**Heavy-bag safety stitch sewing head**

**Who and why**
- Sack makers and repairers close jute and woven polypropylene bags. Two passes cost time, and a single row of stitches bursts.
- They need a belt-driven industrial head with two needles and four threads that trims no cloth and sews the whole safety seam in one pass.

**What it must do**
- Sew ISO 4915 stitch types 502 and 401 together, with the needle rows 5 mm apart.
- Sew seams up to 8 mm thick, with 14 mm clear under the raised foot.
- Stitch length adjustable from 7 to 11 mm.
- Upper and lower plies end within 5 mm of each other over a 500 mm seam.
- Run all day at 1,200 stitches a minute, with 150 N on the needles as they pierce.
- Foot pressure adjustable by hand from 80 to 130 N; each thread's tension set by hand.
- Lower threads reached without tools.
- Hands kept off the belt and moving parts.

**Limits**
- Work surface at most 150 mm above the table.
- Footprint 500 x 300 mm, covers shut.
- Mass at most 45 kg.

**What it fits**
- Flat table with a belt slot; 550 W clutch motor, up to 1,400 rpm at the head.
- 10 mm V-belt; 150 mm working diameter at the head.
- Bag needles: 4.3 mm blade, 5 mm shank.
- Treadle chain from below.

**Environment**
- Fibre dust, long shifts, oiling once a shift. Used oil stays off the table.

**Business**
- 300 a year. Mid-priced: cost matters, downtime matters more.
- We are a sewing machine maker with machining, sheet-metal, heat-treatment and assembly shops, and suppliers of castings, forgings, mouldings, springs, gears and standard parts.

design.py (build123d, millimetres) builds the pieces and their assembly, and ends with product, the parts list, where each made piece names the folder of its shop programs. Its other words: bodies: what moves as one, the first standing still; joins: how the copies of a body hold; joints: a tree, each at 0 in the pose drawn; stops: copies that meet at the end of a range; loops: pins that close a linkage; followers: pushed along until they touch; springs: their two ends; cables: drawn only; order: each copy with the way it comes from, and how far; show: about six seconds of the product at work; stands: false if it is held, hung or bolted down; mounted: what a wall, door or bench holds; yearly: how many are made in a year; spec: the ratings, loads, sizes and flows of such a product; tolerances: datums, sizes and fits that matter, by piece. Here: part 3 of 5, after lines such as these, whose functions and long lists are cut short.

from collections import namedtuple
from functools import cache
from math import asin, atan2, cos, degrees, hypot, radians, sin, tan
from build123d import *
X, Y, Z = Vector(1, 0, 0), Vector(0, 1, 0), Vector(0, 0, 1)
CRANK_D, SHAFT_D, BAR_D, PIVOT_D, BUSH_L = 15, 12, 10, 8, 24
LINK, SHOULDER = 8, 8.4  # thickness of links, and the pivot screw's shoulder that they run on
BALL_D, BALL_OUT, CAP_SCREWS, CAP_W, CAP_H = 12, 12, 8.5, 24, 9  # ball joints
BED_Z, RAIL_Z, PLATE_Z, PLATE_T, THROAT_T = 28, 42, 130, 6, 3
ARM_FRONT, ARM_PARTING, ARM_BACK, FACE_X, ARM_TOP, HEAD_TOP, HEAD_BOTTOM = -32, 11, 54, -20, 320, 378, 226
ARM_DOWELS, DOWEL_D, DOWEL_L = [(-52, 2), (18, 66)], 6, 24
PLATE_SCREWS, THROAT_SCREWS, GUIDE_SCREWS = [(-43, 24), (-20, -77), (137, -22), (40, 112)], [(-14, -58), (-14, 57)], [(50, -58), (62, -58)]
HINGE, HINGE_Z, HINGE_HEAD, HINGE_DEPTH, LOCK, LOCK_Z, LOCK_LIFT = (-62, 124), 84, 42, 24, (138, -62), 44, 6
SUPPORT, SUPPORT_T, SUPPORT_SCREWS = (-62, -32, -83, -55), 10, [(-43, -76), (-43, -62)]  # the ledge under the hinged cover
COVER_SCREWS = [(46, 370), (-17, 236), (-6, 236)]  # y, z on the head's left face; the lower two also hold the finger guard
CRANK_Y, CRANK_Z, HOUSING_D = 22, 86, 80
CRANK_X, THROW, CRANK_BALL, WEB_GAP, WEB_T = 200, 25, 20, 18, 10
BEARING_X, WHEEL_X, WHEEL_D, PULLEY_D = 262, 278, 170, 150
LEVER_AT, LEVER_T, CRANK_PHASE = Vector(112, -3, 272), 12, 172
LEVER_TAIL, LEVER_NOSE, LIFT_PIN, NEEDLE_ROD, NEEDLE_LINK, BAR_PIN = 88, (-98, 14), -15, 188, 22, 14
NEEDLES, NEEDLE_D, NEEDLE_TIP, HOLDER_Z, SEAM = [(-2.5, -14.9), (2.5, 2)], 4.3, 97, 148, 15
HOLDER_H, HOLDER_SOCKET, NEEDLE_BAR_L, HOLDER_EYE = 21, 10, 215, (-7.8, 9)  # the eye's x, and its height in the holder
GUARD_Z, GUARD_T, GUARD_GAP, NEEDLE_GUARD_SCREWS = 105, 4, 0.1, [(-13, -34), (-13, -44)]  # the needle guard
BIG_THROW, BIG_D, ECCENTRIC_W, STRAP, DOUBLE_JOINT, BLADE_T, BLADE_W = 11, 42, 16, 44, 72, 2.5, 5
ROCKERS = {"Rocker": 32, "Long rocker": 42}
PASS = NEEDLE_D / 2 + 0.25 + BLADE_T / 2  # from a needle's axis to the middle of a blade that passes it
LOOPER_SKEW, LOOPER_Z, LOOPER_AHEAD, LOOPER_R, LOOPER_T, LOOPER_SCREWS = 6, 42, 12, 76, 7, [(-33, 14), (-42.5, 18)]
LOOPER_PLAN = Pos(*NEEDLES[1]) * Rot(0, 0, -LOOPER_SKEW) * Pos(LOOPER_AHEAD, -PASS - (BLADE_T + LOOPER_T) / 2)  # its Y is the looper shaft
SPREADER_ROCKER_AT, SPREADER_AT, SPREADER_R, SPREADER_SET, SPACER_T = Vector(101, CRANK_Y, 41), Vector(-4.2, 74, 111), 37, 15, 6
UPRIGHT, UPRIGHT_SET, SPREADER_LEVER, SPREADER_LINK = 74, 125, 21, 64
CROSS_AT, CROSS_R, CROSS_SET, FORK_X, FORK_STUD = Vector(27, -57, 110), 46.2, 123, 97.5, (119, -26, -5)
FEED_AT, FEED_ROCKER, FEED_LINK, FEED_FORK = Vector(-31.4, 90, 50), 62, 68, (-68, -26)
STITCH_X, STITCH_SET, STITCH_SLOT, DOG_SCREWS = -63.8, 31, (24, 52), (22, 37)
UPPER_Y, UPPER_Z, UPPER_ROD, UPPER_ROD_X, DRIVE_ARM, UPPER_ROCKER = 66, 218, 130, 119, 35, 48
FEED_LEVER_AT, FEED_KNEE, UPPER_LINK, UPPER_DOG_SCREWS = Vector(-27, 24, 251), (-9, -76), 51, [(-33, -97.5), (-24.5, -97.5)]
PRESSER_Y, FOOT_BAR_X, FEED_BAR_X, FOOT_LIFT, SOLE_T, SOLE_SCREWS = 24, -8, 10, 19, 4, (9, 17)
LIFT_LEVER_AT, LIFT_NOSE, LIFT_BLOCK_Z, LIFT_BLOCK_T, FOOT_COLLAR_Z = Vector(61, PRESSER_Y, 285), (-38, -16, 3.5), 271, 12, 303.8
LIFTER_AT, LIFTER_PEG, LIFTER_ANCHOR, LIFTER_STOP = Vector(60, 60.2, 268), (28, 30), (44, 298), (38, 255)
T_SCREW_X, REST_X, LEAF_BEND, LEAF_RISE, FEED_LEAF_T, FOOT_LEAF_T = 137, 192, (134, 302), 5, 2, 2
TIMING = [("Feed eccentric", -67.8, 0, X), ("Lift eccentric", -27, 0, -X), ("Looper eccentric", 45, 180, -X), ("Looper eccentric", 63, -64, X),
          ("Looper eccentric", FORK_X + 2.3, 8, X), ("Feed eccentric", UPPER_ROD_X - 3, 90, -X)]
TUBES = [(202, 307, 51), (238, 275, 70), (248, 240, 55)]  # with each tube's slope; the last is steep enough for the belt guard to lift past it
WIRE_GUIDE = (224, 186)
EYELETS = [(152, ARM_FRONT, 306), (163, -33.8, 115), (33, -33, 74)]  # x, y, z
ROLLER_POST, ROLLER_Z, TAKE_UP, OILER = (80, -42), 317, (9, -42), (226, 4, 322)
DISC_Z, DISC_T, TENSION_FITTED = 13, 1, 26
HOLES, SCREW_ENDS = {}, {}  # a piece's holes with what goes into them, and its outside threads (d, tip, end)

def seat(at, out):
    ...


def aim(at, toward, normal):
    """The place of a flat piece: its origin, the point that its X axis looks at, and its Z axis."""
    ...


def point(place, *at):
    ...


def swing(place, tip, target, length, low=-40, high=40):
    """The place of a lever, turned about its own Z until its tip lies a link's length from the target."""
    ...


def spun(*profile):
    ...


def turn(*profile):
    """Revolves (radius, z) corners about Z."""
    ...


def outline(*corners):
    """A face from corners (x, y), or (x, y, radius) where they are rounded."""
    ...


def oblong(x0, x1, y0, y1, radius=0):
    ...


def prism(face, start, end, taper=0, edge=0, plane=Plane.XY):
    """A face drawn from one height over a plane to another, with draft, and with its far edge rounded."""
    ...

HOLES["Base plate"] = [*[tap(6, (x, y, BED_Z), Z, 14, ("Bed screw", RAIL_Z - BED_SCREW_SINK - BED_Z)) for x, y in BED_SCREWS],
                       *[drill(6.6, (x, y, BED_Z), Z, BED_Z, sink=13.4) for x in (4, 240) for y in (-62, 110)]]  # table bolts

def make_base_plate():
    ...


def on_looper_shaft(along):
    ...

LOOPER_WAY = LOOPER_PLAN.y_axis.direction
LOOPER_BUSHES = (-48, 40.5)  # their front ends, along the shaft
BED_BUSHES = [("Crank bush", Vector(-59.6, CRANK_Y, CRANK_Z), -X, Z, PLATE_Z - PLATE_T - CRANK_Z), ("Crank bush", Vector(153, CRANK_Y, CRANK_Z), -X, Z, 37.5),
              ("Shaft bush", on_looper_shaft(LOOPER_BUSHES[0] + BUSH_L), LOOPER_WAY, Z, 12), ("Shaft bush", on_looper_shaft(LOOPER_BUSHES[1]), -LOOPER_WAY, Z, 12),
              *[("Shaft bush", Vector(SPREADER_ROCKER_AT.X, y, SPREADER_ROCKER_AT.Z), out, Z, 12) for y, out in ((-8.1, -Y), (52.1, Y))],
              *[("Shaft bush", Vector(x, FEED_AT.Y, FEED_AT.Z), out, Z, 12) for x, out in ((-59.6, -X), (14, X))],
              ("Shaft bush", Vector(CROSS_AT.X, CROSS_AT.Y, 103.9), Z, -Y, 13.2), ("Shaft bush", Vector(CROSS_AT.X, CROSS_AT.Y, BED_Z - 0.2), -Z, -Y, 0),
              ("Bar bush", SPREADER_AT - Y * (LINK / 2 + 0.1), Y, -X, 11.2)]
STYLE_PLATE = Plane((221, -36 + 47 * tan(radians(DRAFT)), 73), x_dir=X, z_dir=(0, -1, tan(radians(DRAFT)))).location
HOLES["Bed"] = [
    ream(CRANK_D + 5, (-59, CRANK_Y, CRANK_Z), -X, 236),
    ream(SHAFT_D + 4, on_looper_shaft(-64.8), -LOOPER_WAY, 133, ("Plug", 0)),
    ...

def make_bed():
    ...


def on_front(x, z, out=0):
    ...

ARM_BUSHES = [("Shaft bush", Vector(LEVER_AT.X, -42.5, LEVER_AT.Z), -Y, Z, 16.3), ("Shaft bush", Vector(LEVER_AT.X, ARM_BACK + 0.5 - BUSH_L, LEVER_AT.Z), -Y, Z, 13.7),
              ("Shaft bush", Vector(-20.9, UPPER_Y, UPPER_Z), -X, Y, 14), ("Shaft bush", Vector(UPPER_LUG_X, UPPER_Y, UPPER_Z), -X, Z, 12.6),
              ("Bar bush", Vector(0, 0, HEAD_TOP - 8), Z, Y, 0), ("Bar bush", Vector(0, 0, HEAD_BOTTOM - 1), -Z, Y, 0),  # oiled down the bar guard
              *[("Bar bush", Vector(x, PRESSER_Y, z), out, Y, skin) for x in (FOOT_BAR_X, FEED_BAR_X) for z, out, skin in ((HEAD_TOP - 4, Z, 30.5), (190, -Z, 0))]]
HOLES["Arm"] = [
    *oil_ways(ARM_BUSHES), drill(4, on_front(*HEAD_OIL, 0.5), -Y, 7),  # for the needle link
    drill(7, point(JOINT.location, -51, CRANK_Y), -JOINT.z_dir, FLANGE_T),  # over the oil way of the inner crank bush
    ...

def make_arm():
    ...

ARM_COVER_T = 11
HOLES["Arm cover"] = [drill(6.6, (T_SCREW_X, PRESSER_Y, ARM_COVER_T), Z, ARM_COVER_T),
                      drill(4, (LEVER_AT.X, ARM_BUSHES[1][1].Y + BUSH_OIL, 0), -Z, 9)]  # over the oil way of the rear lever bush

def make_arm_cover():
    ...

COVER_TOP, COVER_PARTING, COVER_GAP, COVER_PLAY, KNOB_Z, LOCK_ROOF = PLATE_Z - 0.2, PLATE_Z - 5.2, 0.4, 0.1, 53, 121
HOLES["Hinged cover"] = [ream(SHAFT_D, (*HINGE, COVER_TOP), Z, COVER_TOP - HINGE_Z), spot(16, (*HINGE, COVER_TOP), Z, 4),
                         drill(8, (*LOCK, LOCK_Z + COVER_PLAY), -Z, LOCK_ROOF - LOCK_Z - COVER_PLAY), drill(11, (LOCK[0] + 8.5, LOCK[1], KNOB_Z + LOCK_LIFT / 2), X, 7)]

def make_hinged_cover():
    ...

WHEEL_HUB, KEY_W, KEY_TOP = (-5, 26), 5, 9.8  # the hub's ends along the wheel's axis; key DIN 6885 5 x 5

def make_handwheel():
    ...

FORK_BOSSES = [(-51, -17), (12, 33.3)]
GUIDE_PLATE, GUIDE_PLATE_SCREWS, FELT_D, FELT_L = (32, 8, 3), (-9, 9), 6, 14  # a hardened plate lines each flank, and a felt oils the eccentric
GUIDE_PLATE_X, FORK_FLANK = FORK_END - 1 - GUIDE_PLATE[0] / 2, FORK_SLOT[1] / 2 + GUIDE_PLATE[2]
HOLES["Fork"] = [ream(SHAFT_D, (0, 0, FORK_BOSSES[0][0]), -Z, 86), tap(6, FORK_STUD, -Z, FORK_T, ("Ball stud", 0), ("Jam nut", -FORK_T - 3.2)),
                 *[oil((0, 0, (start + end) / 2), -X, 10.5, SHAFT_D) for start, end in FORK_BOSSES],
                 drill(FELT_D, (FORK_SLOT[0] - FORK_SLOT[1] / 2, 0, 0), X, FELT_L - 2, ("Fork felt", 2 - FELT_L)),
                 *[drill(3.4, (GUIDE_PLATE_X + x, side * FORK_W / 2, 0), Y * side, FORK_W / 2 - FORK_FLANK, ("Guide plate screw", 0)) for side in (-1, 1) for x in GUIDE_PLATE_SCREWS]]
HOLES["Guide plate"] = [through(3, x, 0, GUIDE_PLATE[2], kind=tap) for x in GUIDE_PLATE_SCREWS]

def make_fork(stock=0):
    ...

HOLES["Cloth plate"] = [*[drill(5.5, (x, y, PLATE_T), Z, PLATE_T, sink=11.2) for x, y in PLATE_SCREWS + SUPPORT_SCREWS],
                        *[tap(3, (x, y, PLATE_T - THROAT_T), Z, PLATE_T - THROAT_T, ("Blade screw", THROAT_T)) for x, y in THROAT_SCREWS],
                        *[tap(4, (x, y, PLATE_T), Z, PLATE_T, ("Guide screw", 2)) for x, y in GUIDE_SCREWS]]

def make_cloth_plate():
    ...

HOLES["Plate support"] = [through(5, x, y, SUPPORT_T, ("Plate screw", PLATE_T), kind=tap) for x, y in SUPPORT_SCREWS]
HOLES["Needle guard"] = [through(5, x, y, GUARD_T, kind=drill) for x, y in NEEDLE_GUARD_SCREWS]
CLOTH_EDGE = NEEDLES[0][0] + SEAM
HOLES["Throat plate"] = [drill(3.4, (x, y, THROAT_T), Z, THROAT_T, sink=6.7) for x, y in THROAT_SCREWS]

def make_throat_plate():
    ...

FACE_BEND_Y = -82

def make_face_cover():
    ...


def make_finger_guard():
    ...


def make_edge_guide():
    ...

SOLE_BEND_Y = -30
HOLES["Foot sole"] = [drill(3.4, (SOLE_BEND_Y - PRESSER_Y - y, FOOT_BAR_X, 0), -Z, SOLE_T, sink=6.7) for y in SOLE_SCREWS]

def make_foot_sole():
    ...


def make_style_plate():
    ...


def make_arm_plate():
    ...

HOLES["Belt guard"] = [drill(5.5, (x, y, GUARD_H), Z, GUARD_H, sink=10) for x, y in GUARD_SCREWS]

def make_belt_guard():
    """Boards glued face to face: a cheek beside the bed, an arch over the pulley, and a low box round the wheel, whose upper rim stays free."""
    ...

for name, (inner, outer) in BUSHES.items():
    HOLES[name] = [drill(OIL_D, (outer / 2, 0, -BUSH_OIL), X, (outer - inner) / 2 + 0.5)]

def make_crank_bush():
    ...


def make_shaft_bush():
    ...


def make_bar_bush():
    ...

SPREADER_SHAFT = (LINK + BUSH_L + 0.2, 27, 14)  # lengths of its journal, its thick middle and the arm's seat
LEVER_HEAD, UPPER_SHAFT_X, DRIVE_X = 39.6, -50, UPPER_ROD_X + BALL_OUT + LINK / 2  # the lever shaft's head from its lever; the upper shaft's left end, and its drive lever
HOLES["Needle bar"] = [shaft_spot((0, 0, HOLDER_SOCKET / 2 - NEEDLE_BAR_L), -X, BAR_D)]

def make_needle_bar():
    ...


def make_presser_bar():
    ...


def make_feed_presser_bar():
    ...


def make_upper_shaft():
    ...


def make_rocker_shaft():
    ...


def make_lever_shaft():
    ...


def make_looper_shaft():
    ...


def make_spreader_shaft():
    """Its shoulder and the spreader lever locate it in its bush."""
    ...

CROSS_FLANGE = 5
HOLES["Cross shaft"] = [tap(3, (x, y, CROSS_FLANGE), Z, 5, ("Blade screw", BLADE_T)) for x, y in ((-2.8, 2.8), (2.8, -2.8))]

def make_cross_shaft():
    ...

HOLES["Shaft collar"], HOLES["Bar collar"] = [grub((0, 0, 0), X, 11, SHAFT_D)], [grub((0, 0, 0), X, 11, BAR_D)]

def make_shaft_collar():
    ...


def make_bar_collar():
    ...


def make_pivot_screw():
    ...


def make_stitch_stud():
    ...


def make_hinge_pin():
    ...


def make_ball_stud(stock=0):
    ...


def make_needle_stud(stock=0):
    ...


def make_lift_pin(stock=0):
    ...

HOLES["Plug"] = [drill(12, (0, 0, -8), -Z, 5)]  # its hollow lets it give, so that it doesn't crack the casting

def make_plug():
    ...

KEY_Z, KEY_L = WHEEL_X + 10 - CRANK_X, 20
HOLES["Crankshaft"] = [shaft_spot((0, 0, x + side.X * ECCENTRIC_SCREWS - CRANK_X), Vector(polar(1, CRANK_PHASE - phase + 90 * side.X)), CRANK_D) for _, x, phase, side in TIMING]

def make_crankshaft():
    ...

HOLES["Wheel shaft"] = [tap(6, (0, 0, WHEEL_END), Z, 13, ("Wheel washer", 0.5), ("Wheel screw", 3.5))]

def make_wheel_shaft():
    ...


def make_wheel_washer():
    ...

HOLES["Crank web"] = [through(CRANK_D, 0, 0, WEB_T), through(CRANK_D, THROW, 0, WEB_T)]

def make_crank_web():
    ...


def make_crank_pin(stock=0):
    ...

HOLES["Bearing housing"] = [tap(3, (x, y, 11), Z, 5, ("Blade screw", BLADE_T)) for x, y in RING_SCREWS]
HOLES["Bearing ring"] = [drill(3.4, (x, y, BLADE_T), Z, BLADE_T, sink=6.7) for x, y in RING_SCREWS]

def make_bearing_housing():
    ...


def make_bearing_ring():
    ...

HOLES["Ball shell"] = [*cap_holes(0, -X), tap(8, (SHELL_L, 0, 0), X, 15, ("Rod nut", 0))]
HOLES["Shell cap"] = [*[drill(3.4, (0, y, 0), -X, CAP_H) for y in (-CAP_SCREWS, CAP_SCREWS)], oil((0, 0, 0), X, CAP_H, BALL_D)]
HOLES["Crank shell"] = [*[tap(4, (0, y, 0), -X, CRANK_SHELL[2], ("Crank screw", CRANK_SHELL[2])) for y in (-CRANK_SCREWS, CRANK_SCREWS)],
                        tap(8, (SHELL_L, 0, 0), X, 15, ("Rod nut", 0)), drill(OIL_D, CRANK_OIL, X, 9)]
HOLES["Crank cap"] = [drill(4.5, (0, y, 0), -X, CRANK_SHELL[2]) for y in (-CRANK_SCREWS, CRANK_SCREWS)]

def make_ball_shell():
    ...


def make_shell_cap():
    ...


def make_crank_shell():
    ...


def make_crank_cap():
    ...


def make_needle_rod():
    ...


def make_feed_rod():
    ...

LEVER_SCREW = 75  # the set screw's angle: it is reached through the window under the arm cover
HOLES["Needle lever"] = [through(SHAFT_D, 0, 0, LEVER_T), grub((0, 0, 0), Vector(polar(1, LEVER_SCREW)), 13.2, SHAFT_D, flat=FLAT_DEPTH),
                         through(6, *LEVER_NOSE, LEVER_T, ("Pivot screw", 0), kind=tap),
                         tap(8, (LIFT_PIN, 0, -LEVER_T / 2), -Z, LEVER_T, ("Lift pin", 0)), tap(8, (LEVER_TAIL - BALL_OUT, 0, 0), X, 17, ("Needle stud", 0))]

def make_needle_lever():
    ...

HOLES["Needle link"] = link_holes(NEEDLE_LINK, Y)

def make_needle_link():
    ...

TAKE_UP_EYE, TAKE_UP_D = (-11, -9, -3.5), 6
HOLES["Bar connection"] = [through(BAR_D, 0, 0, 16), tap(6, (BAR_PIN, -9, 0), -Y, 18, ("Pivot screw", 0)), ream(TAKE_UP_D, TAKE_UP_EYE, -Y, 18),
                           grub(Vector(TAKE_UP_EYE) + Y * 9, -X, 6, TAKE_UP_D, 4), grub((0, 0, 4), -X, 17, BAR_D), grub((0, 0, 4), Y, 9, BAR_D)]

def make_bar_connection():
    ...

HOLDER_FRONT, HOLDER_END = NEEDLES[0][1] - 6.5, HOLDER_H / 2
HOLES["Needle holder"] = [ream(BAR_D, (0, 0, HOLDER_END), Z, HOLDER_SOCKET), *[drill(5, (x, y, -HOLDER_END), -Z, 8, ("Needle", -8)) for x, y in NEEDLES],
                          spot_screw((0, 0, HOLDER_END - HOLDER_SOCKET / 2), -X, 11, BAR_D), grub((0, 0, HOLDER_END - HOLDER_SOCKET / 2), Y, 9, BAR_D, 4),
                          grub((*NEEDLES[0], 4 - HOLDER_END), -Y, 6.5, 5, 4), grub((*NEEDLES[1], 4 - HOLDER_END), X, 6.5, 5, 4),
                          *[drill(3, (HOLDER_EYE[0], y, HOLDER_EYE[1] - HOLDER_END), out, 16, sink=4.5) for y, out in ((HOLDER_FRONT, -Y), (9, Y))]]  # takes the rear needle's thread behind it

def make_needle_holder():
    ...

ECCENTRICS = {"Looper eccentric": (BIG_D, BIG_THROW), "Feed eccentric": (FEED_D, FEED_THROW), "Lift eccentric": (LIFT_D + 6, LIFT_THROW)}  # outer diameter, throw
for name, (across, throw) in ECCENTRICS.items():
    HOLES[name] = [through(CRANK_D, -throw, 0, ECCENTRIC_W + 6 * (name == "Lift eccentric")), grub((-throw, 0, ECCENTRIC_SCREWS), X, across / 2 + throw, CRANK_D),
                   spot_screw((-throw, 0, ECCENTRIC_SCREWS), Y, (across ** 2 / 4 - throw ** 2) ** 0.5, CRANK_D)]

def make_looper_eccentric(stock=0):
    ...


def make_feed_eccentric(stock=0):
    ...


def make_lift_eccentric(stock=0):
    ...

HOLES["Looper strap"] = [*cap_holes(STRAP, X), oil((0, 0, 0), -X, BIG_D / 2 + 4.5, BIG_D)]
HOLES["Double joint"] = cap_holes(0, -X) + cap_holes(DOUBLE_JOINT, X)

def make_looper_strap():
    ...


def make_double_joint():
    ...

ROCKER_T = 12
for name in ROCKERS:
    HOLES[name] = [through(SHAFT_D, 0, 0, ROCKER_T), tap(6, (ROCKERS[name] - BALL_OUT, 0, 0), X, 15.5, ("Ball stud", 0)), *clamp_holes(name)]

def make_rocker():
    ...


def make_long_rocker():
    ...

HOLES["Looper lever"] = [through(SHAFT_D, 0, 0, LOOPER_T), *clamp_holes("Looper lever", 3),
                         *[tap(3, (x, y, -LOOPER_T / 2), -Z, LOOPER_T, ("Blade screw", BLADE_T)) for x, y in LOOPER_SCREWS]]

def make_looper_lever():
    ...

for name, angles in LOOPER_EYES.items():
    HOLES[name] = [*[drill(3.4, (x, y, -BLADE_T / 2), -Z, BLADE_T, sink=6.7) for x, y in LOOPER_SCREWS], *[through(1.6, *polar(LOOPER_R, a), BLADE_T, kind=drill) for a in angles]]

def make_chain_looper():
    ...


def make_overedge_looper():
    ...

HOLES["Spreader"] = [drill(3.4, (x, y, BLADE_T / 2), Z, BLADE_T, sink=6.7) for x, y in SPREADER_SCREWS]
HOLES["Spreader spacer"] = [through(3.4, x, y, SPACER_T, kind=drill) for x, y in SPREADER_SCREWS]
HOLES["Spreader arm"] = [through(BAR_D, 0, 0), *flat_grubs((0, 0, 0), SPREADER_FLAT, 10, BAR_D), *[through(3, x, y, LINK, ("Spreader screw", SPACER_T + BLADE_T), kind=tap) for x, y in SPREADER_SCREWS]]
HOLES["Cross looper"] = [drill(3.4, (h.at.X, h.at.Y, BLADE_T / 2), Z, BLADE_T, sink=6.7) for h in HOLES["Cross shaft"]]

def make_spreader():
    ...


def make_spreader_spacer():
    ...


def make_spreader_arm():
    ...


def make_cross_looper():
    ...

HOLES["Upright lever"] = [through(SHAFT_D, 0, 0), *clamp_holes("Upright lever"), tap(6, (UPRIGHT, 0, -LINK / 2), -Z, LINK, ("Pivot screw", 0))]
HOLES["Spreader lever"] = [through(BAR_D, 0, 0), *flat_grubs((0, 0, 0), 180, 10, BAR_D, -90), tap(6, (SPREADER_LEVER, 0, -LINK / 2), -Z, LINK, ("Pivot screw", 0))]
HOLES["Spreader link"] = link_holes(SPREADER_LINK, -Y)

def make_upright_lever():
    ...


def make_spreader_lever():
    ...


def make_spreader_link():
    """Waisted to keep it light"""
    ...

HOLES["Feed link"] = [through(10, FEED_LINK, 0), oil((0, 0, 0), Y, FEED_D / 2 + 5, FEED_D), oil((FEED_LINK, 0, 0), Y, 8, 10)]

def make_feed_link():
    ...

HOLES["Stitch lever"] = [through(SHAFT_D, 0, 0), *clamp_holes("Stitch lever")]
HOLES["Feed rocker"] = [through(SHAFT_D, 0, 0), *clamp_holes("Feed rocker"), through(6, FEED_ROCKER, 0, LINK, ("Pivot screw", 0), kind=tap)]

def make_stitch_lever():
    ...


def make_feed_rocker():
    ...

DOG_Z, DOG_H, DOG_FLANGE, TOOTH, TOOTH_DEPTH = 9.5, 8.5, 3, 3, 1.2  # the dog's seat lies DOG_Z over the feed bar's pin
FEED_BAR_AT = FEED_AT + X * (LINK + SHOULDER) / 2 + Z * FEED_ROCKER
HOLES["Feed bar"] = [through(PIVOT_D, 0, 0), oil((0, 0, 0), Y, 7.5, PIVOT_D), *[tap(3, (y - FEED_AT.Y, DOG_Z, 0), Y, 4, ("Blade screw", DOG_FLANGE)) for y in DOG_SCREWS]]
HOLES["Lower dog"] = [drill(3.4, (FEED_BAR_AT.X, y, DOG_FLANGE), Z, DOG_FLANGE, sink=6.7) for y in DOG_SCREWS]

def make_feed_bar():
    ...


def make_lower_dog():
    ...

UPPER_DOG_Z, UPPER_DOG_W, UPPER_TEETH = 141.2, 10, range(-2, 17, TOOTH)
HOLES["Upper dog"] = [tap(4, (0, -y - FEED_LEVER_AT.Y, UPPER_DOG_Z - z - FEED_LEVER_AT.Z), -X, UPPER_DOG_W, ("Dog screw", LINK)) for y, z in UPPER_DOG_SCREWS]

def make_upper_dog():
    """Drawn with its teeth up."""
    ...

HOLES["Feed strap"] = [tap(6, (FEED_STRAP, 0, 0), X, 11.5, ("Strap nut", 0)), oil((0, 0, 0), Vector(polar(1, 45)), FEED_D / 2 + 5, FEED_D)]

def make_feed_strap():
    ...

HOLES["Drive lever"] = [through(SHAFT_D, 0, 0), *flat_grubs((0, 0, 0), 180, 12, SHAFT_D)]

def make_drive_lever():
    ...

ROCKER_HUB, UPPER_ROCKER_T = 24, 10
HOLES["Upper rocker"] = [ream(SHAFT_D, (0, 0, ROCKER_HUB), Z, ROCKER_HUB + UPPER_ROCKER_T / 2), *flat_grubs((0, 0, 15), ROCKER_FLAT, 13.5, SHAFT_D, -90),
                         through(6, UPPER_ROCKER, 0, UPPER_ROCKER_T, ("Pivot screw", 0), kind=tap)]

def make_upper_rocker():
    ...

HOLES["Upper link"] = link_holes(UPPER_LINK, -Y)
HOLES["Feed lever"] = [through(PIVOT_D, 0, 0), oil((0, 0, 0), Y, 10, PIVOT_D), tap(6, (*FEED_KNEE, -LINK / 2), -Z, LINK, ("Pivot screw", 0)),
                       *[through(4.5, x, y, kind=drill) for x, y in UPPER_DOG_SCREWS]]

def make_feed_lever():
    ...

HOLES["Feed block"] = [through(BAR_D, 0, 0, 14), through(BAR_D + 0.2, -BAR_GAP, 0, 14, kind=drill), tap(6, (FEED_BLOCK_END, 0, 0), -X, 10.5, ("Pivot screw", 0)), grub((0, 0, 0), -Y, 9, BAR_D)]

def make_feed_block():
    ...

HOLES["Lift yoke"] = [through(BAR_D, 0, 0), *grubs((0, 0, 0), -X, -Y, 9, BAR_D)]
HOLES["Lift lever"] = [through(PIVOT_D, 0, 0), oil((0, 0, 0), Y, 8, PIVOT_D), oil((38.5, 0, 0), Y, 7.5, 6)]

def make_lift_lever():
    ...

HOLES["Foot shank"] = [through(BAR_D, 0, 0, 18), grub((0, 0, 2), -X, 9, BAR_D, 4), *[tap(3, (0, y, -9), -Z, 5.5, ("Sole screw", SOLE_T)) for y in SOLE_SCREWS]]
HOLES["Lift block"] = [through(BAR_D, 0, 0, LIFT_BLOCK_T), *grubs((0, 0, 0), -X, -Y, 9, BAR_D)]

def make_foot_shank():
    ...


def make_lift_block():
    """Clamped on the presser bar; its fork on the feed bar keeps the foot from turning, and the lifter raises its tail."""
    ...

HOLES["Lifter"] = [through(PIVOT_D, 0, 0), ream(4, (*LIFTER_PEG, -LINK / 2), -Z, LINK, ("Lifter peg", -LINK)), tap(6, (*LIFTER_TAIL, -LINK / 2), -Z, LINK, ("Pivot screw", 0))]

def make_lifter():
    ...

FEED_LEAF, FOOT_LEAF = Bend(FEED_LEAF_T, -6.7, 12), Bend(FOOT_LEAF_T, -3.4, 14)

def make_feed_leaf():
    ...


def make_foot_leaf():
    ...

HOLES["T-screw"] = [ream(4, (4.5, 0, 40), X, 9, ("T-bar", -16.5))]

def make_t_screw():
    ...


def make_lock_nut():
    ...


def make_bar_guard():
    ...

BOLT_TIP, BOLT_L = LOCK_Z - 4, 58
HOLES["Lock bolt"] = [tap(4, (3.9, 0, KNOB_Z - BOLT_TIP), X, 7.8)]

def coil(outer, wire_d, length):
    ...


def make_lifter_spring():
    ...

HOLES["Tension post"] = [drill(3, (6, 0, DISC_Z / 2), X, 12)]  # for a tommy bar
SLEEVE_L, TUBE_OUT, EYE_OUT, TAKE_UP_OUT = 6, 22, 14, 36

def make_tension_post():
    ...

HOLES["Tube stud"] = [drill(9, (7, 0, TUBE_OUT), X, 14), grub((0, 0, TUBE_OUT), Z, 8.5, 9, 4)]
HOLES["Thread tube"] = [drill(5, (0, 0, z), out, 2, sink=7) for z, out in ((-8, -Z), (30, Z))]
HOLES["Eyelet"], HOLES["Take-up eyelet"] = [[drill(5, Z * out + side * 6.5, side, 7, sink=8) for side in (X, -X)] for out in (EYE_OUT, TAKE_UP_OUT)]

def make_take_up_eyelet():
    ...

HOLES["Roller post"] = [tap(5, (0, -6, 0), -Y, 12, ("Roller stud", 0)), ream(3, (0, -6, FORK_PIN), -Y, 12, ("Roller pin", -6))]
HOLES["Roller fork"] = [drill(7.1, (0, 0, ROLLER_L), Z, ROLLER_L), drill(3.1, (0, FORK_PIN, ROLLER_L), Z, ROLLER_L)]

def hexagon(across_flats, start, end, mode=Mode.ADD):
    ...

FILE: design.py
@cache
def standard(name):
    """A screw, nut or washer, by its name in the standard."""
    kind, size = name.split()
    d, length = (*map(float, size.lstrip("M").split("x")), 0)[:2]
    r, end = d / 2, min(0.12 * d, 0.6)
    shank = [(0, -length), (r - end, -length), (r, end - length)]
    with BuildPart() as part:
        if kind == "ISO4762":
            head = {3: 5.5, 4: 7, 6: 10, 8: 13}[d] / 2
            turn(*shank, (r, 0), (head, 0), (head, 0.9 * d), (0.9 * head, d), (0, d))
            hexagon({3: 2.5, 4: 3, 6: 5, 8: 6}[d], 0.45 * d, d, Mode.SUBTRACT)
        elif kind == "ISO10642":
            turn(*shank, (r, -0.62 * d), (1.12 * d, 0), (0, 0))
            hexagon({3: 2, 5: 3}[d], -0.44 * d, 0, Mode.SUBTRACT)
        elif kind == "ISO7045":
            turn(*shank, (r, 0), (d, 0), (d, 0.35 * d), (0.6 * d, 0.78 * d), (0, 0.78 * d))
        elif kind == "ISO4026":
            turn(*shank, (r, 0), (0, 0))
            hexagon(d / 2, -0.39 * length, 0, Mode.SUBTRACT)
        elif kind == "ISO4027":
            turn((0, -length), (0.5, -length), (r, r - 0.5 - length), (r, 0), (0, 0))
            hexagon(d / 2, -0.39 * length, 0, Mode.SUBTRACT)
        elif kind == "ISO2338":
            turn((0, 0), (r - end, 0), (r, end), (r, length - end), (r - end, length), (0, length))
        elif kind == "ISO7089":
            turn((3.2, 0), (6, 0), (6, 1.6), (3.2, 1.6))
        else:
            hexagon({5: 8, 6: 10, 8: 13}[d], 0, {"ISO4035 M5": 2.5, "ISO4035 M6": 3.2, "ISO4035 M8": 4, "ISO4032 M6": 5.2}[name])
            Cylinder(r, 20, mode=Mode.SUBTRACT)
    return part.part

def make_inner_ring():
    return coil(21.4, 3.2, 11)


def make_outer_ring():
    return coil(35, 6.7, 11)


def make_fork_felt():
    with BuildPart() as part:
        turn((0, 0), (FELT_D / 2, 0), (FELT_D / 2, FELT_L), (0, FELT_L))
    return part.part


def make_key():
    with BuildPart() as part:
        with BuildSketch():
            SlotOverall(KEY_L, KEY_W)
        extrude(amount=KEY_W)
    return part.part


SPRING_PINS = {"Spring pin": 24, "Lifter peg": 16}
GROOVED_PINS = {"Lifter pin": (8741, 4, 24), "Thread pin": (8741, 3, 28), "Roller pin": (8741, 3, 32), "T-bar": (8742, 4, 24)}  # ISO number, d, length


def grooved_pin(piece):
    # The ridges beside its grooves grip in a hole of its own size; they aren't drawn
    _, d, length = GROOVED_PINS[piece]
    with BuildPart() as part:
        turn((0, 0), (0.4 * d, 0), (d / 2, 0.1 * d), (d / 2, length - 0.1 * d), (0.4 * d, length), (0, length))
    return part.part


def necked_pin(length):
    """The neck takes a spring's hook."""
    with BuildPart() as part:
        turn((0, 0), (1.6, 0), (2, 0.4), (2, length - 4.5), (1.2, length - 4.5), (1.2, length - 2.5), (2, length - 2.5), (2, length - 0.4), (1.6, length), (0, length))
    return part.part


def make_spring_pin():
    return necked_pin(SPRING_PINS["Spring pin"])


def make_lifter_peg():
    return necked_pin(SPRING_PINS["Lifter peg"])


NEEDLE_L = HOLDER_Z + 8 - NEEDLE_TIP


def make_needle():
    r = NEEDLE_D / 2
    with BuildPart() as part:
        turn((0, -0.5), (1.7, -0.5), (2.48, 0.3), (2.48, 13), (r, 15), (r, NEEDLE_L - 8), (0.1, NEEDLE_L), (0, NEEDLE_L))
        add(prism(oblong(-0.7, 0.7, NEEDLE_L - 9, NEEDLE_L - 5.5, 0.6), -3, 3, plane=Plane.XZ), mode=Mode.SUBTRACT)
    return part.part

def make_oiler():
    with BuildPart() as part:
        turn((0, -8), (5, -8), (5, 0), (5.5, 0), (5.5, 10), (7.5, 10), (7.5, 28), (10, 28), (10, 32), (19.5, 33), (19.5, 35), (3.5, 35), (3.5, 66), (19.5, 66), (19.5, 68),
             (7, 77), (4.5, 78), (4.5, 81), (6.5, 81), (6.5, 83), (4.5, 83), (4.5, 86), (6, 87), (6, 95), (3, 96), (0, 96))
        hexagon(16, 10, 16)
        add(prism(outline((-4, 96, 1), (4, 96), (12, 98, 1), (12, 102, 1), (-4, 104, 1)), -3, 3, plane=Plane.XZ))  # shut-off lever
        add(seat((10.5, 0, 71), Vector(1, 0, 1.4)) * spun((0, 0), (3, 0), (3, 7), (5.5, 7), (5.5, 10), (0, 10)))  # filler cap
    return part.part


def make_oiler_glass():
    return coil(36, 2, 31)


# ---------------------------------------------------------------- where everything sits

Copy = namedtuple("Copy", "name piece body at host")
COPIES = []


def mount(body, piece, at=Pos(), host=None):
    """Adds a copy to a body, with the screws and pins that its holes take."""
    name = f"{piece}-{len(places(piece)) + 1}"
    COPIES.append(Copy(name, piece, body, at, host))
    for hole in HOLES.get(piece, []):
        for fitted, lift in hole.takes:
            mount(body, fitted, at * seat(hole.at, hole.out) * Pos(0, 0, lift), name)
    return name


def places(piece):
    return [c.at for c in COPIES if c.piece == piece]


def on_crank(x, throw=0, phase=0):
    """A point that turns with the crankshaft; the phase counts from straight down, the way that it runs."""
    return Vector(x, CRANK_Y - throw * sin(radians(phase)), CRANK_Z - throw * cos(radians(phase)))


def facing(at, x_dir, z_dir):
    return Plane(at, x_dir=x_dir, z_dir=z_dir).location


def eccentric_at(piece, x, phase, free_side):
    centre = on_crank(x, ECCENTRICS[piece][1], phase)
    mount("crank", piece, facing(centre, centre - on_crank(x), free_side))
    return centre


def ball_rod(body, low_shell, piece, start, ball, normal):
    place = aim(start, ball, normal)
    top = aim(ball, start, normal)
    mount(body, low_shell, place)
    mount(body, piece, place * Rot(0, 90, 0))
    mount(body, "Ball shell", top)
    mount(body, "Shell cap", top * Rot(0, 0, 180))
    return place

def strap_drive(body, strap_body, piece, level, centre):
    """A rocker, turned up from its level place, and the strap that joins its ball to an eccentric and floats along it."""
    low, high = -30, 30
    for _ in range(40):
        place = level * Rot(0, 0, (low + high) / 2)
        ball = point(place, ROCKERS[piece], 0)
        low, high = ((low + high) / 2, high) if hypot(ball.Y - centre.Y, ball.Z - centre.Z) > STRAP else (low, (low + high) / 2)
    strap = aim((ball.X, centre.Y, centre.Z), ball, X)
    mount(body, piece, place)
    mount(strap_body, "Looper strap", strap)
    mount(strap_body, "Shell cap", strap * Pos(STRAP, 0))
    return low, ball, strap.position


# Frame
mount("frame", "Bed")
mount("frame", "Arm")
for host, bushes in (("Bed-1", BED_BUSHES), ("Arm-1", ARM_BUSHES)):
    for piece, end, out, up, _ in bushes:
        mount("frame", piece, facing(end, up, out), host)
BEARING_AT = seat(on_crank(BEARING_X), X)
mount("frame", "Bearing housing", BEARING_AT)
mount("frame", "Outer ring", BEARING_AT)
mount("frame", "Bearing ring", BEARING_AT * Pos(0, 0, 11))
for piece, at in [("Base plate", Pos()), ("Belt guard", Pos()), ("Cloth plate", Pos(0, 0, PLATE_Z - PLATE_T)), ("Throat plate", Pos(0, 0, PLATE_Z - THROAT_T)),
                  ("Edge guide", facing((CLOTH_EDGE + 4, GUIDE_SCREWS[0][1], PLATE_Z), -X, Z)), ("Arm cover", Pos(0, 0, ARM_TOP)), ("Bar guard", Pos(0, 0, HEAD_TOP)),
                  ("Face cover", facing((FACE_X, FACE_BEND_Y, 0), -Y, -X)), ("Style plate", STYLE_PLATE), ("Arm plate", facing(on_front(60, 268.5), X, -Y)),
                  ("Finger guard", facing((FACE_X - 1.5, *COVER_SCREWS[1]), -Y, -X) * Rot(0, 0, 19) * Pos(17, -74)),
                  ("Plate support", Pos(0, 0, PLATE_Z - PLATE_T - SUPPORT_T / 2)), ("Needle guard", Pos(0, 0, GUARD_Z + GUARD_T / 2)),
                  ("Oiler", Pos(*OILER)), ("Oiler glass", Pos(*OILER) * Pos(0, 0, 35))]:
    mount("frame", piece, at)

# Crankshaft
CRANK_PIN = on_crank(CRANK_X, THROW, CRANK_PHASE)
CRANK_AT = facing(on_crank(CRANK_X), CRANK_PIN - on_crank(CRANK_X), X)
WHEEL_AT = CRANK_AT * Pos(0, 0, WHEEL_X - CRANK_X)
for piece, at in [("Crankshaft", CRANK_AT), ("Wheel shaft", CRANK_AT), ("Crank pin", CRANK_AT * Pos(THROW, 0)), ("Inner ring", BEARING_AT), ("Handwheel", WHEEL_AT),
                  *[("Crank web", CRANK_AT * Pos(0, 0, side * (WEB_GAP + WEB_T) / 2)) for side in (-1, 1)], ("Key", CRANK_AT * facing((4.5, 0, KEY_Z), Z, X))]:
    mount("crank", piece, at)
FEED_CENTRE, LIFT_CENTRE, LOOPER_CENTRE, SPREADER_CENTRE, FORK_CENTRE, UPPER_CENTRE = [eccentric_at(*eccentric) for eccentric in TIMING]
UPPER_CENTRE += X * 3

# Needle drive
LEVER = swing(facing(LEVER_AT, X, -Y), (LEVER_TAIL, 0), CRANK_PIN, NEEDLE_ROD)
LEVER_BALL, LEVER_PIN = point(LEVER, LEVER_TAIL, 0), point(LEVER, *LEVER_NOSE, (LEVER_T + SHOULDER) / 2)
CONNECTION_PIN = Vector(BAR_PIN, LEVER_PIN.Y, LEVER_PIN.Z + (NEEDLE_LINK ** 2 - (LEVER_PIN.X - BAR_PIN) ** 2) ** 0.5)
CONNECTION = Pos(0, 0, CONNECTION_PIN.Z)
mount("needle rod", "Crank cap", ball_rod("needle rod", "Crank shell", "Needle rod", CRANK_PIN, LEVER_BALL, X) * Rot(0, 0, 180))
mount("needle lever", "Needle lever", LEVER)
mount("needle lever", "Lever shaft", LEVER * Pos(0, 0, LEVER_HEAD) * Rot(0, 0, LEVER_SCREW))
mount("needle lever", "Shaft collar", facing((LEVER_AT.X, ARM_BACK + 5.6, LEVER_AT.Z), -Z, Y))
mount("needle link", "Needle link", aim(LEVER_PIN, CONNECTION_PIN, -Y))
mount("needle bar", "Bar connection", CONNECTION)
mount("needle bar", "Take-up eyelet", CONNECTION * facing(TAKE_UP_EYE, X, -Y))
mount("needle bar", "Needle bar", Pos(0, 0, HOLDER_Z + HOLDER_H - HOLDER_SOCKET + NEEDLE_BAR_L))
mount("needle bar", "Needle holder", Pos(0, 0, HOLDER_Z + HOLDER_END))

# Loopers and spreader; collar and rocker locate the looper shaft, and each looper's own lever slides and turns on it to set its gap and its timing, and is then clamped
LOOPERS = facing(on_looper_shaft(0), LOOPER_PLAN.x_axis.direction, -LOOPER_WAY)

_, LOOPER_BALL, LOOPER_STRAP = strap_drive("loopers", "looper strap", "Rocker", LOOPERS * Pos(0, 0, -LOOPER_BUSHES[1] + ROCKER_T / 2 + 0.1), LOOPER_CENTRE)
mount("loopers", "Looper shaft", seat(on_looper_shaft(LOOPER_BUSHES[0] + 1), -LOOPER_WAY))
CHAIN_ALONG = (Vector(NEEDLES[0]) - LOOPER_PLAN.position).dot(LOOPER_WAY) + PASS
for piece, ahead in (("Overedge looper", 0), ("Chain looper", (LOOPER_T + BLADE_T) / 2 - CHAIN_ALONG)):
    mount("loopers", "Looper lever", LOOPERS * Pos(0, 0, ahead))
    mount("loopers", piece, LOOPERS * Pos(0, 0, ahead - (LOOPER_T + BLADE_T) / 2))
mount("loopers", "Shaft collar", LOOPERS * Pos(0, 0, -LOOPER_BUSHES[0] - BUSH_L - 5.1))
rise, SPREADER_BALL, SPREADER_STRAP = strap_drive("spreader rocker", "spreader strap", "Long rocker", facing(SPREADER_ROCKER_AT, -X, Y), SPREADER_CENTRE)
UPRIGHT_AT = facing((SPREADER_ROCKER_AT.X, SPREADER_AT.Y, SPREADER_ROCKER_AT.Z), X, -Y) * Rot(0, 0, UPRIGHT_SET - rise)
SPREADER = swing(facing(SPREADER_AT, -Z, -Y), (SPREADER_LEVER, 0), point(UPRIGHT_AT, UPRIGHT, 0), SPREADER_LINK)
UPRIGHT_PIN, SPREADER_PIN = point(UPRIGHT_AT, UPRIGHT, 0, -(LINK + SHOULDER) / 2), point(SPREADER, SPREADER_LEVER, 0, -(LINK + SHOULDER) / 2)
SPREADER_BLADE = facing((SPREADER_AT.X, NEEDLES[1][1] - PASS, SPREADER_AT.Z), X, -Y) * Rot(0, 0, SPREADER_SET)
mount("spreader rocker", "Rocker shaft", seat((SPREADER_ROCKER_AT.X, SPREADER_AT.Y + 4.5, SPREADER_ROCKER_AT.Z), Y))
mount("spreader rocker", "Upright lever", UPRIGHT_AT)
mount("spreader link", "Spreader link", aim(UPRIGHT_PIN, SPREADER_PIN, -Y))
mount("spreader", "Spreader lever", SPREADER)
mount("spreader", "Spreader shaft", facing(SPREADER_AT + Y * (LINK / 2 - sum(SPREADER_SHAFT[:2])), -SPREADER.x_axis.direction, Y))
mount("spreader", "Spreader", SPREADER_BLADE)
mount("spreader", "Spreader spacer", SPREADER_BLADE * Pos(0, 0, -(BLADE_T + SPACER_T) / 2))
mount("spreader", "Spreader arm", SPREADER_BLADE * Pos(0, 0, -SPACER_T - (BLADE_T + LINK) / 2))

# Cross looper
FORK = aim((FORK_X, UPPER_Y, UPPER_Z), (FORK_X, FORK_CENTRE.Y, FORK_CENTRE.Z), X)
FORK_BALL = point(FORK, *FORK_STUD) - X * BALL_OUT
CROSS = swing(Pos(CROSS_AT), (ROCKERS["Rocker"], 0), FORK_BALL, DOUBLE_JOINT)
CROSS_BALL = point(CROSS, ROCKERS["Rocker"], 0)
mount("fork", "Fork", FORK)
for side in (-1, 1):
    mount("fork", "Guide plate", FORK * facing((GUIDE_PLATE_X, side * (FORK_FLANK - GUIDE_PLATE[2] / 2), 0), X, Y * side))
CROSS_LINK = aim(FORK_BALL, CROSS_BALL, X)
for piece, at in [("Double joint", Pos()), ("Shell cap", Rot(0, 0, 180)), ("Shell cap", Pos(DOUBLE_JOINT, 0))]:
    mount("cross link", piece, CROSS_LINK * at)
CROSS_TOP = Pos(CROSS_AT + Z * ROCKER_T / 2) * Rot(0, 0, CROSS_SET)
mount("cross looper", "Rocker", CROSS * Rot(180, 0, 0))
mount("cross looper", "Cross shaft", CROSS_TOP)
mount("cross looper", "Cross looper", CROSS_TOP * Pos(0, 0, CROSS_FLANGE + BLADE_T / 2))
mount("cross looper", "Shaft collar", facing((CROSS_AT.X, CROSS_AT.Y, BED_Z - 5.3), X, Z))

# Lower feed
STITCH = swing(facing((STITCH_X, FEED_AT.Y, FEED_AT.Z), Z, X), (STITCH_SET, 0), Vector(STITCH_X, FEED_CENTRE.Y, FEED_CENTRE.Z), FEED_LINK)
STITCH_PIN = point(STITCH, STITCH_SET, 0, -(LINK + SHOULDER) / 2)
FEED_STRAP_AT = Vector(STITCH_PIN.X, FEED_CENTRE.Y, FEED_CENTRE.Z)
tilt = atan2(FEED_BAR_AT.Z - LIFT_CENTRE.Z, FEED_BAR_AT.Y - LIFT_CENTRE.Y) - asin(-FEED_FORK[1] / hypot(FEED_BAR_AT.Z - LIFT_CENTRE.Z, FEED_BAR_AT.Y - LIFT_CENTRE.Y))
FEED_BAR = facing(FEED_BAR_AT, Y, X) * Rot(0, 0, degrees(tilt))
mount("feed link", "Feed link", aim(FEED_STRAP_AT, STITCH_PIN, X))
mount("feed rocker", "Stitch stud", STITCH * seat((STITCH_SET, 0, -LINK / 2), -Z))
mount("feed rocker", "Stitch washer", STITCH * Pos(STITCH_SET, 0, LINK / 2))
mount("feed rocker", "Stitch nut", STITCH * Pos(STITCH_SET, 0, LINK / 2 + 1.6))
mount("feed rocker", "Stitch lever", STITCH)
mount("feed rocker", "Feed rocker", facing(FEED_AT, Z, X))
mount("feed rocker", "Rocker shaft", seat((STITCH_X - 6, FEED_AT.Y, FEED_AT.Z), -X))
mount("feed bar", "Feed bar", FEED_BAR)
mount("feed bar", "Lower dog", FEED_BAR * facing((-FEED_AT.Y, DOG_Z, -FEED_BAR_AT.X), Z, Y))

# Upper feed
DRIVE = swing(facing((DRIVE_X, UPPER_Y, UPPER_Z), -Y, X), (DRIVE_ARM, 0, -BALL_OUT - LINK / 2), UPPER_CENTRE, UPPER_ROD)
DRIVE_BALL = point(DRIVE, DRIVE_ARM, 0, -BALL_OUT - LINK / 2)
ball_rod("upper rod", "Feed strap", "Feed rod", UPPER_CENTRE, DRIVE_BALL, X)
mount("upper shaft", "Drive lever", DRIVE)
mount("upper shaft", "Ball stud", DRIVE * seat((DRIVE_ARM, 0, -LINK / 2), -Z), "Drive lever-1")
mount("upper shaft", "Stud nut", DRIVE * Pos(DRIVE_ARM, 0, LINK / 2), "Drive lever-1")
FEED_LEVER, ROCKER_TIP = facing(FEED_LEVER_AT, Y, X), (UPPER_ROCKER, 0, (UPPER_ROCKER_T + SHOULDER) / 2)
KNEE_PIN = point(FEED_LEVER, *FEED_KNEE, -(LINK + SHOULDER) / 2)
ROCKER = swing(facing((KNEE_PIN.X + ROCKER_TIP[2], UPPER_Y, UPPER_Z), -Z, -X), ROCKER_TIP, KNEE_PIN, UPPER_LINK)
ROCKER_PIN = point(ROCKER, *ROCKER_TIP)
mount("upper shaft", "Upper rocker", ROCKER)
mount("upper link", "Upper link", aim(ROCKER_PIN, KNEE_PIN, X))
mount("upper shaft", "Upper shaft", facing((UPPER_SHAFT_X, UPPER_Y, UPPER_Z), -DRIVE.x_axis.direction, -X))
for x in (8.2, FORK_X + FORK_BOSSES[0][0] - 5.1):
    mount("upper shaft", "Shaft collar", facing((x, UPPER_Y, UPPER_Z), Y, X))
mount("feed lever", "Feed lever", FEED_LEVER)
mount("feed lever", "Upper dog", facing((FEED_LEVER_AT.X + LINK / 2, 0, UPPER_DOG_Z), X, -Z))
LIFT_PIN_AT = point(LEVER, LIFT_PIN, 0, LEVER_AT.Y - PRESSER_Y)
LIFT_LEVER = aim(LIFT_LEVER_AT, LIFT_PIN_AT, -Y)
FEED_COLLAR_Z = point(LIFT_LEVER, *LIFT_NOSE[:2]).Z + LIFT_NOSE[2] + 4
mount("lift lever", "Lift lever", LIFT_LEVER)
mount("feed slide", "Feed block", Pos(FEED_BAR_X, PRESSER_Y, FEED_LEVER_AT.Z))
mount("feed slide", "Lift yoke", Pos(FEED_BAR_X, PRESSER_Y, FEED_COLLAR_Z))
mount("feed slide", "Feed presser bar", Pos(FEED_BAR_X, PRESSER_Y, 384))

# Presser
FOOT_BAR = Pos(FOOT_BAR_X, PRESSER_Y)
LEAF = facing((LEAF_BEND[0], PRESSER_Y, LEAF_BEND[1]), -X, Z) * Rot(0, -LEAF_RISE, 0)
FOOT_PACK = LEAF * Pos(0, 0, FEED_LEAF_T)
T_SCREW_Z = LEAF_BEND[1] + (FEED_LEAF_T + 2 * FOOT_LEAF_T) / cos(radians(LEAF_RISE)) - (T_SCREW_X - 2.25 - LEAF_BEND[0]) * tan(radians(LEAF_RISE))
mount("foot", "Foot sole", facing((0, SOLE_BEND_Y, PLATE_Z), -Y, Z))
mount("foot", "Foot shank", FOOT_BAR * Pos(0, 0, PLATE_Z + SOLE_T + 9))
mount("foot", "Lift block", FOOT_BAR * Pos(0, 0, LIFT_BLOCK_Z))
mount("foot", "Bar collar", FOOT_BAR * facing((0, 0, FOOT_COLLAR_Z), -X, Z))
mount("foot", "Presser bar", FOOT_BAR * Pos(0, 0, PLATE_Z + SOLE_T + 250))
mount("lifter", "Lifter", facing(LIFTER_AT, X, -Y))
LIFTER_HOOK = Vector(LIFTER_ANCHOR[0] + 2.4, LIFTER_AT.Y + 8.4, LIFTER_ANCHOR[1])
for piece, at in [("Feed leaf", LEAF), ("Foot leaf", FOOT_PACK), ("Foot leaf", FOOT_PACK * Pos(-FOOT_LEAF_T * tan(radians(FOOT_LEAF.angle / 2)), 0, FOOT_LEAF_T)),
                  ("T-screw", Pos(T_SCREW_X, PRESSER_Y, T_SCREW_Z)), ("Lock nut", Pos(T_SCREW_X, PRESSER_Y, ARM_TOP + ARM_COVER_T)), ("Lifter spring", seat(LIFTER_HOOK, X))]:
    mount("frame", piece, at)

# Hinged cover
mount("cover", "Hinged cover")
mount("cover", "Lock spring", Pos(*LOCK, BOLT_TIP + BOLT_L))
mount("bolt", "Lock bolt", Pos(*LOCK, BOLT_TIP))
mount("bolt", "Lock knob", seat((*LOCK, KNOB_Z), X))

# Thread handling
for n, post in enumerate(places("Tension post"), 1):
    mount("frame", "Tension disc", post * Pos(0, 0, DISC_Z) * Rot(180, 0, 0))
    mount("frame", "Tension disc", post * Pos(0, 0, DISC_Z + 2 * DISC_T))
    mount("frame", "Tension sleeve", post * Pos(0, 0, DISC_Z + 2 * DISC_T))
    mount("frame", "Tension spring", post * Pos(0, 0, DISC_Z + 2 * DISC_T + SLEEVE_L))
    mount(f"tension {n}", "Tension nut", post * Pos(0, 0, DISC_Z + 2 * DISC_T + SLEEVE_L + TENSION_FITTED))
for x, z, slope in TUBES:
    stud = facing(on_front(x, z, 1), X, -Y) * Rot(0, 0, slope)
    mount("frame", "Tube stud", stud)
    mount("frame", "Thread tube", stud * seat((0, 0, TUBE_OUT), X))
for at, along, out in zip(EYELETS, (X + Z, X + Z, X), (-Y, -Y, Z)):
    mount("frame", "Eyelet", facing(at, along, out))
ROLLER = Pos(*ROLLER_POST, ROLLER_Z) * facing((0, -6, 0), X, -Y)
for piece, at in [("Roller post", Pos(*ROLLER_POST, ROLLER_Z)), ("Roller fork", ROLLER * Pos(0, 0, 0.1)), ("Roller", ROLLER * Pos(0, 0, 3.3)),
                  ("Take-up guide", Pos(*TAKE_UP, 226)), ("Wire guide", facing(on_front(WIRE_GUIDE[0] - 5, WIRE_GUIDE[1] - 3.5, 1.25), Z, X))]:
    mount("frame", piece, at)

STANDARD = {"Set screw": "ISO4026 M5x6", "Small set screw": "ISO4026 M4x4", "Housing set screw": "ISO4026 M8x10", "Cap screw": "ISO4762 M3x16", "Crank screw": "ISO4762 M4x25",
            "Dog screw": "ISO4762 M4x16", "Bed screw": "ISO4762 M6x20", "Wheel screw": "ISO4762 M6x12", "Arm screw": "ISO4762 M8x20", "Lug screw": "ISO4762 M8x12",
            "Clamp screw": "ISO4762 M4x16", "Small clamp screw": "ISO4762 M3x16", "Blade screw": "ISO10642 M3x6", "Sole screw": "ISO10642 M3x8", "Spreader screw": "ISO10642 M3x12",
            "Plate screw": "ISO10642 M5x16", "Style plate screw": "ISO7045 M2x3", "Cover screw": "ISO7045 M4x8", "Guide screw": "ISO7045 M4x8",
            "Guard screw": "ISO4762 M4x12", "Guide plate screw": "ISO4762 M3x10", "Dowel": f"ISO2338 {DOWEL_D}x{DOWEL_L}", "Eyelet nut": "ISO4035 M5",
            "Rod nut": "ISO4035 M8", "Strap nut": "ISO4032 M6", "Stitch nut": "ISO4032 M6", "Stud nut": "ISO4032 M6", "Jam nut": "ISO4035 M6", "Stitch washer": "ISO7089 M6"}


def placed(piece, shape):
    return [at * shape for at in places(piece)]

if __name__ == "__main__":
    assembly = Compound(children=[
        *placed("Bed", make_bed()),  # Bed
        *placed("Plug", make_plug()),  # Plug
        *placed("Hinge pin", make_hinge_pin()),  # Hinge pin
        *placed("Arm", make_arm()),  # Arm
        *placed("Pivot screw", make_pivot_screw()),  # Pivot screw
        *placed("Spring pin", make_spring_pin()),  # Spring pin
        *placed("Lifter pin", grooved_pin("Lifter pin")),  # Lifter pin
        *placed("Tension post", make_tension_post()),  # Tension post
        *placed("Thread pin", grooved_pin("Thread pin")),  # Thread pin
        *placed("Crank bush", make_crank_bush()),  # Crank bush
        *placed("Shaft bush", make_shaft_bush()),  # Shaft bush
        *placed("Bar bush", make_bar_bush()),  # Bar bush
        *placed("Bearing housing", make_bearing_housing()),  # Bearing housing
        *placed("Outer ring", make_outer_ring()),  # Outer ring
        *placed("Bearing ring", make_bearing_ring()),  # Bearing ring
        *placed("Base plate", make_base_plate()),  # Base plate
        *placed("Belt guard", make_belt_guard()),  # Belt guard
        *placed("Cloth plate", make_cloth_plate()),  # Cloth plate
        *placed("Throat plate", make_throat_plate()),  # Throat plate
        *placed("Edge guide", make_edge_guide()),  # Edge guide
        *placed("Arm cover", make_arm_cover()),  # Arm cover
        *placed("Bar guard", make_bar_guard()),  # Bar guard
        *placed("Face cover", make_face_cover()),  # Face cover
        *placed("Style plate", make_style_plate()),  # Style plate
        *placed("Arm plate", make_arm_plate()),  # Arm plate
        *placed("Finger guard", make_finger_guard()),  # Finger guard
        *placed("Oiler", make_oiler()),  # Oiler
        *placed("Oiler glass", make_oiler_glass()),  # Oiler glass
        *placed("Crankshaft", make_crankshaft()),  # Crankshaft
        *placed("Wheel shaft", make_wheel_shaft()),  # Wheel shaft
        *placed("Wheel washer", make_wheel_washer()),  # Wheel washer
        *placed("Crank pin", make_crank_pin()),  # Crank pin
        *placed("Inner ring", make_inner_ring()),  # Inner ring
        *placed("Handwheel", make_handwheel()),  # Handwheel
        *placed("Crank web", make_crank_web()),  # Crank web
        *placed("Key", make_key()),  # Key
        *placed("Feed eccentric", make_feed_eccentric()),  # Feed eccentric
        *placed("Lift eccentric", make_lift_eccentric()),  # Lift eccentric
        *placed("Looper eccentric", make_looper_eccentric()),  # Looper eccentric
        *placed("Crank shell", make_crank_shell()),  # Crank shell
        *placed("Needle rod", make_needle_rod()),  # Needle rod
        *placed("Ball shell", make_ball_shell()),  # Ball shell
        *placed("Shell cap", make_shell_cap()),  # Shell cap
        *placed("Crank cap", make_crank_cap()),  # Crank cap
        *placed("Needle lever", make_needle_lever()),  # Needle lever
        *placed("Lift pin", make_lift_pin()),  # Lift pin
        *placed("Needle stud", make_needle_stud()),  # Needle stud
        *placed("Ball stud", make_ball_stud()),  # Ball stud
        *placed("Lever shaft", make_lever_shaft()),  # Lever shaft
        *placed("Shaft collar", make_shaft_collar()),  # Shaft collar
        *placed("Needle link", make_needle_link()),  # Needle link
        *placed("Bar connection", make_bar_connection()),  # Bar connection
        *placed("Take-up eyelet", make_take_up_eyelet()),  # Take-up eyelet
        *placed("Needle bar", make_needle_bar()),  # Needle bar
        *placed("Needle holder", make_needle_holder()),  # Needle holder
        *placed("Needle", make_needle()),  # Needle
        *placed("Rocker", make_rocker()),  # Rocker
        *placed("Looper strap", make_looper_strap()),  # Looper strap
        *placed("Looper shaft", make_looper_shaft()),  # Looper shaft
        *placed("Looper lever", make_looper_lever()),  # Looper lever
        *placed("Chain looper", make_chain_looper()),  # Chain looper
        *placed("Overedge looper", make_overedge_looper()),  # Overedge looper
        *placed("Long rocker", make_long_rocker()),  # Long rocker
        *placed("Rocker shaft", make_rocker_shaft()),  # Rocker shaft
        *placed("Upright lever", make_upright_lever()),  # Upright lever
        *placed("Spreader link", make_spreader_link()),  # Spreader link
        *placed("Spreader lever", make_spreader_lever()),  # Spreader lever
        *placed("Spreader shaft", make_spreader_shaft()),  # Spreader shaft
        *placed("Spreader", make_spreader()),  # Spreader
        *placed("Spreader spacer", make_spreader_spacer()),  # Spreader spacer
        *placed("Spreader arm", make_spreader_arm()),  # Spreader arm
        *placed("Fork", make_fork()),  # Fork
        *placed("Double joint", make_double_joint()),  # Double joint
        *placed("Cross shaft", make_cross_shaft()),  # Cross shaft
        *placed("Cross looper", make_cross_looper()),  # Cross looper
        *placed("Feed link", make_feed_link()),  # Feed link
        *placed("Stitch stud", make_stitch_stud()),  # Stitch stud
        *placed("Stitch lever", make_stitch_lever()),  # Stitch lever
        *placed("Feed rocker", make_feed_rocker()),  # Feed rocker
        *placed("Feed bar", make_feed_bar()),  # Feed bar
        *placed("Lower dog", make_lower_dog()),  # Lower dog
        *placed("Feed strap", make_feed_strap()),  # Feed strap

        *placed("Feed rod", make_feed_rod()),  # Feed rod
        *placed("Drive lever", make_drive_lever()),  # Drive lever
        *placed("Upper rocker", make_upper_rocker()),  # Upper rocker
        *placed("Upper shaft", make_upper_shaft()),  # Upper shaft
        *placed("Feed lever", make_feed_lever()),  # Feed lever
        *placed("Upper dog", make_upper_dog()),  # Upper dog
        *placed("Lift lever", make_lift_lever()),  # Lift lever
        *placed("Feed block", make_feed_block()),  # Feed block
        *placed("Bar collar", make_bar_collar()),  # Bar collar
        *placed("Feed presser bar", make_feed_presser_bar()),  # Feed presser bar
        *placed("Foot sole", make_foot_sole()),  # Foot sole
        *placed("Foot shank", make_foot_shank()),  # Foot shank
        *placed("Presser bar", make_presser_bar()),  # Presser bar
        *placed("Lift block", make_lift_block()),  # Lift block
        *placed("Lifter", make_lifter()),  # Lifter
        *placed("Lifter peg", make_lifter_peg()),  # Lifter peg
        *placed("Feed leaf", make_feed_leaf()),  # Feed leaf
        *placed("Foot leaf", make_foot_leaf()),  # Foot leaf
        *placed("T-screw", make_t_screw()),  # T-screw
        *placed("T-bar", grooved_pin("T-bar")),  # T-bar
        *placed("Lock nut", make_lock_nut()),  # Lock nut
        *placed("Lifter spring", make_lifter_spring()),  # Lifter spring
        *placed("Hinged cover", make_hinged_cover()),  # Hinged cover
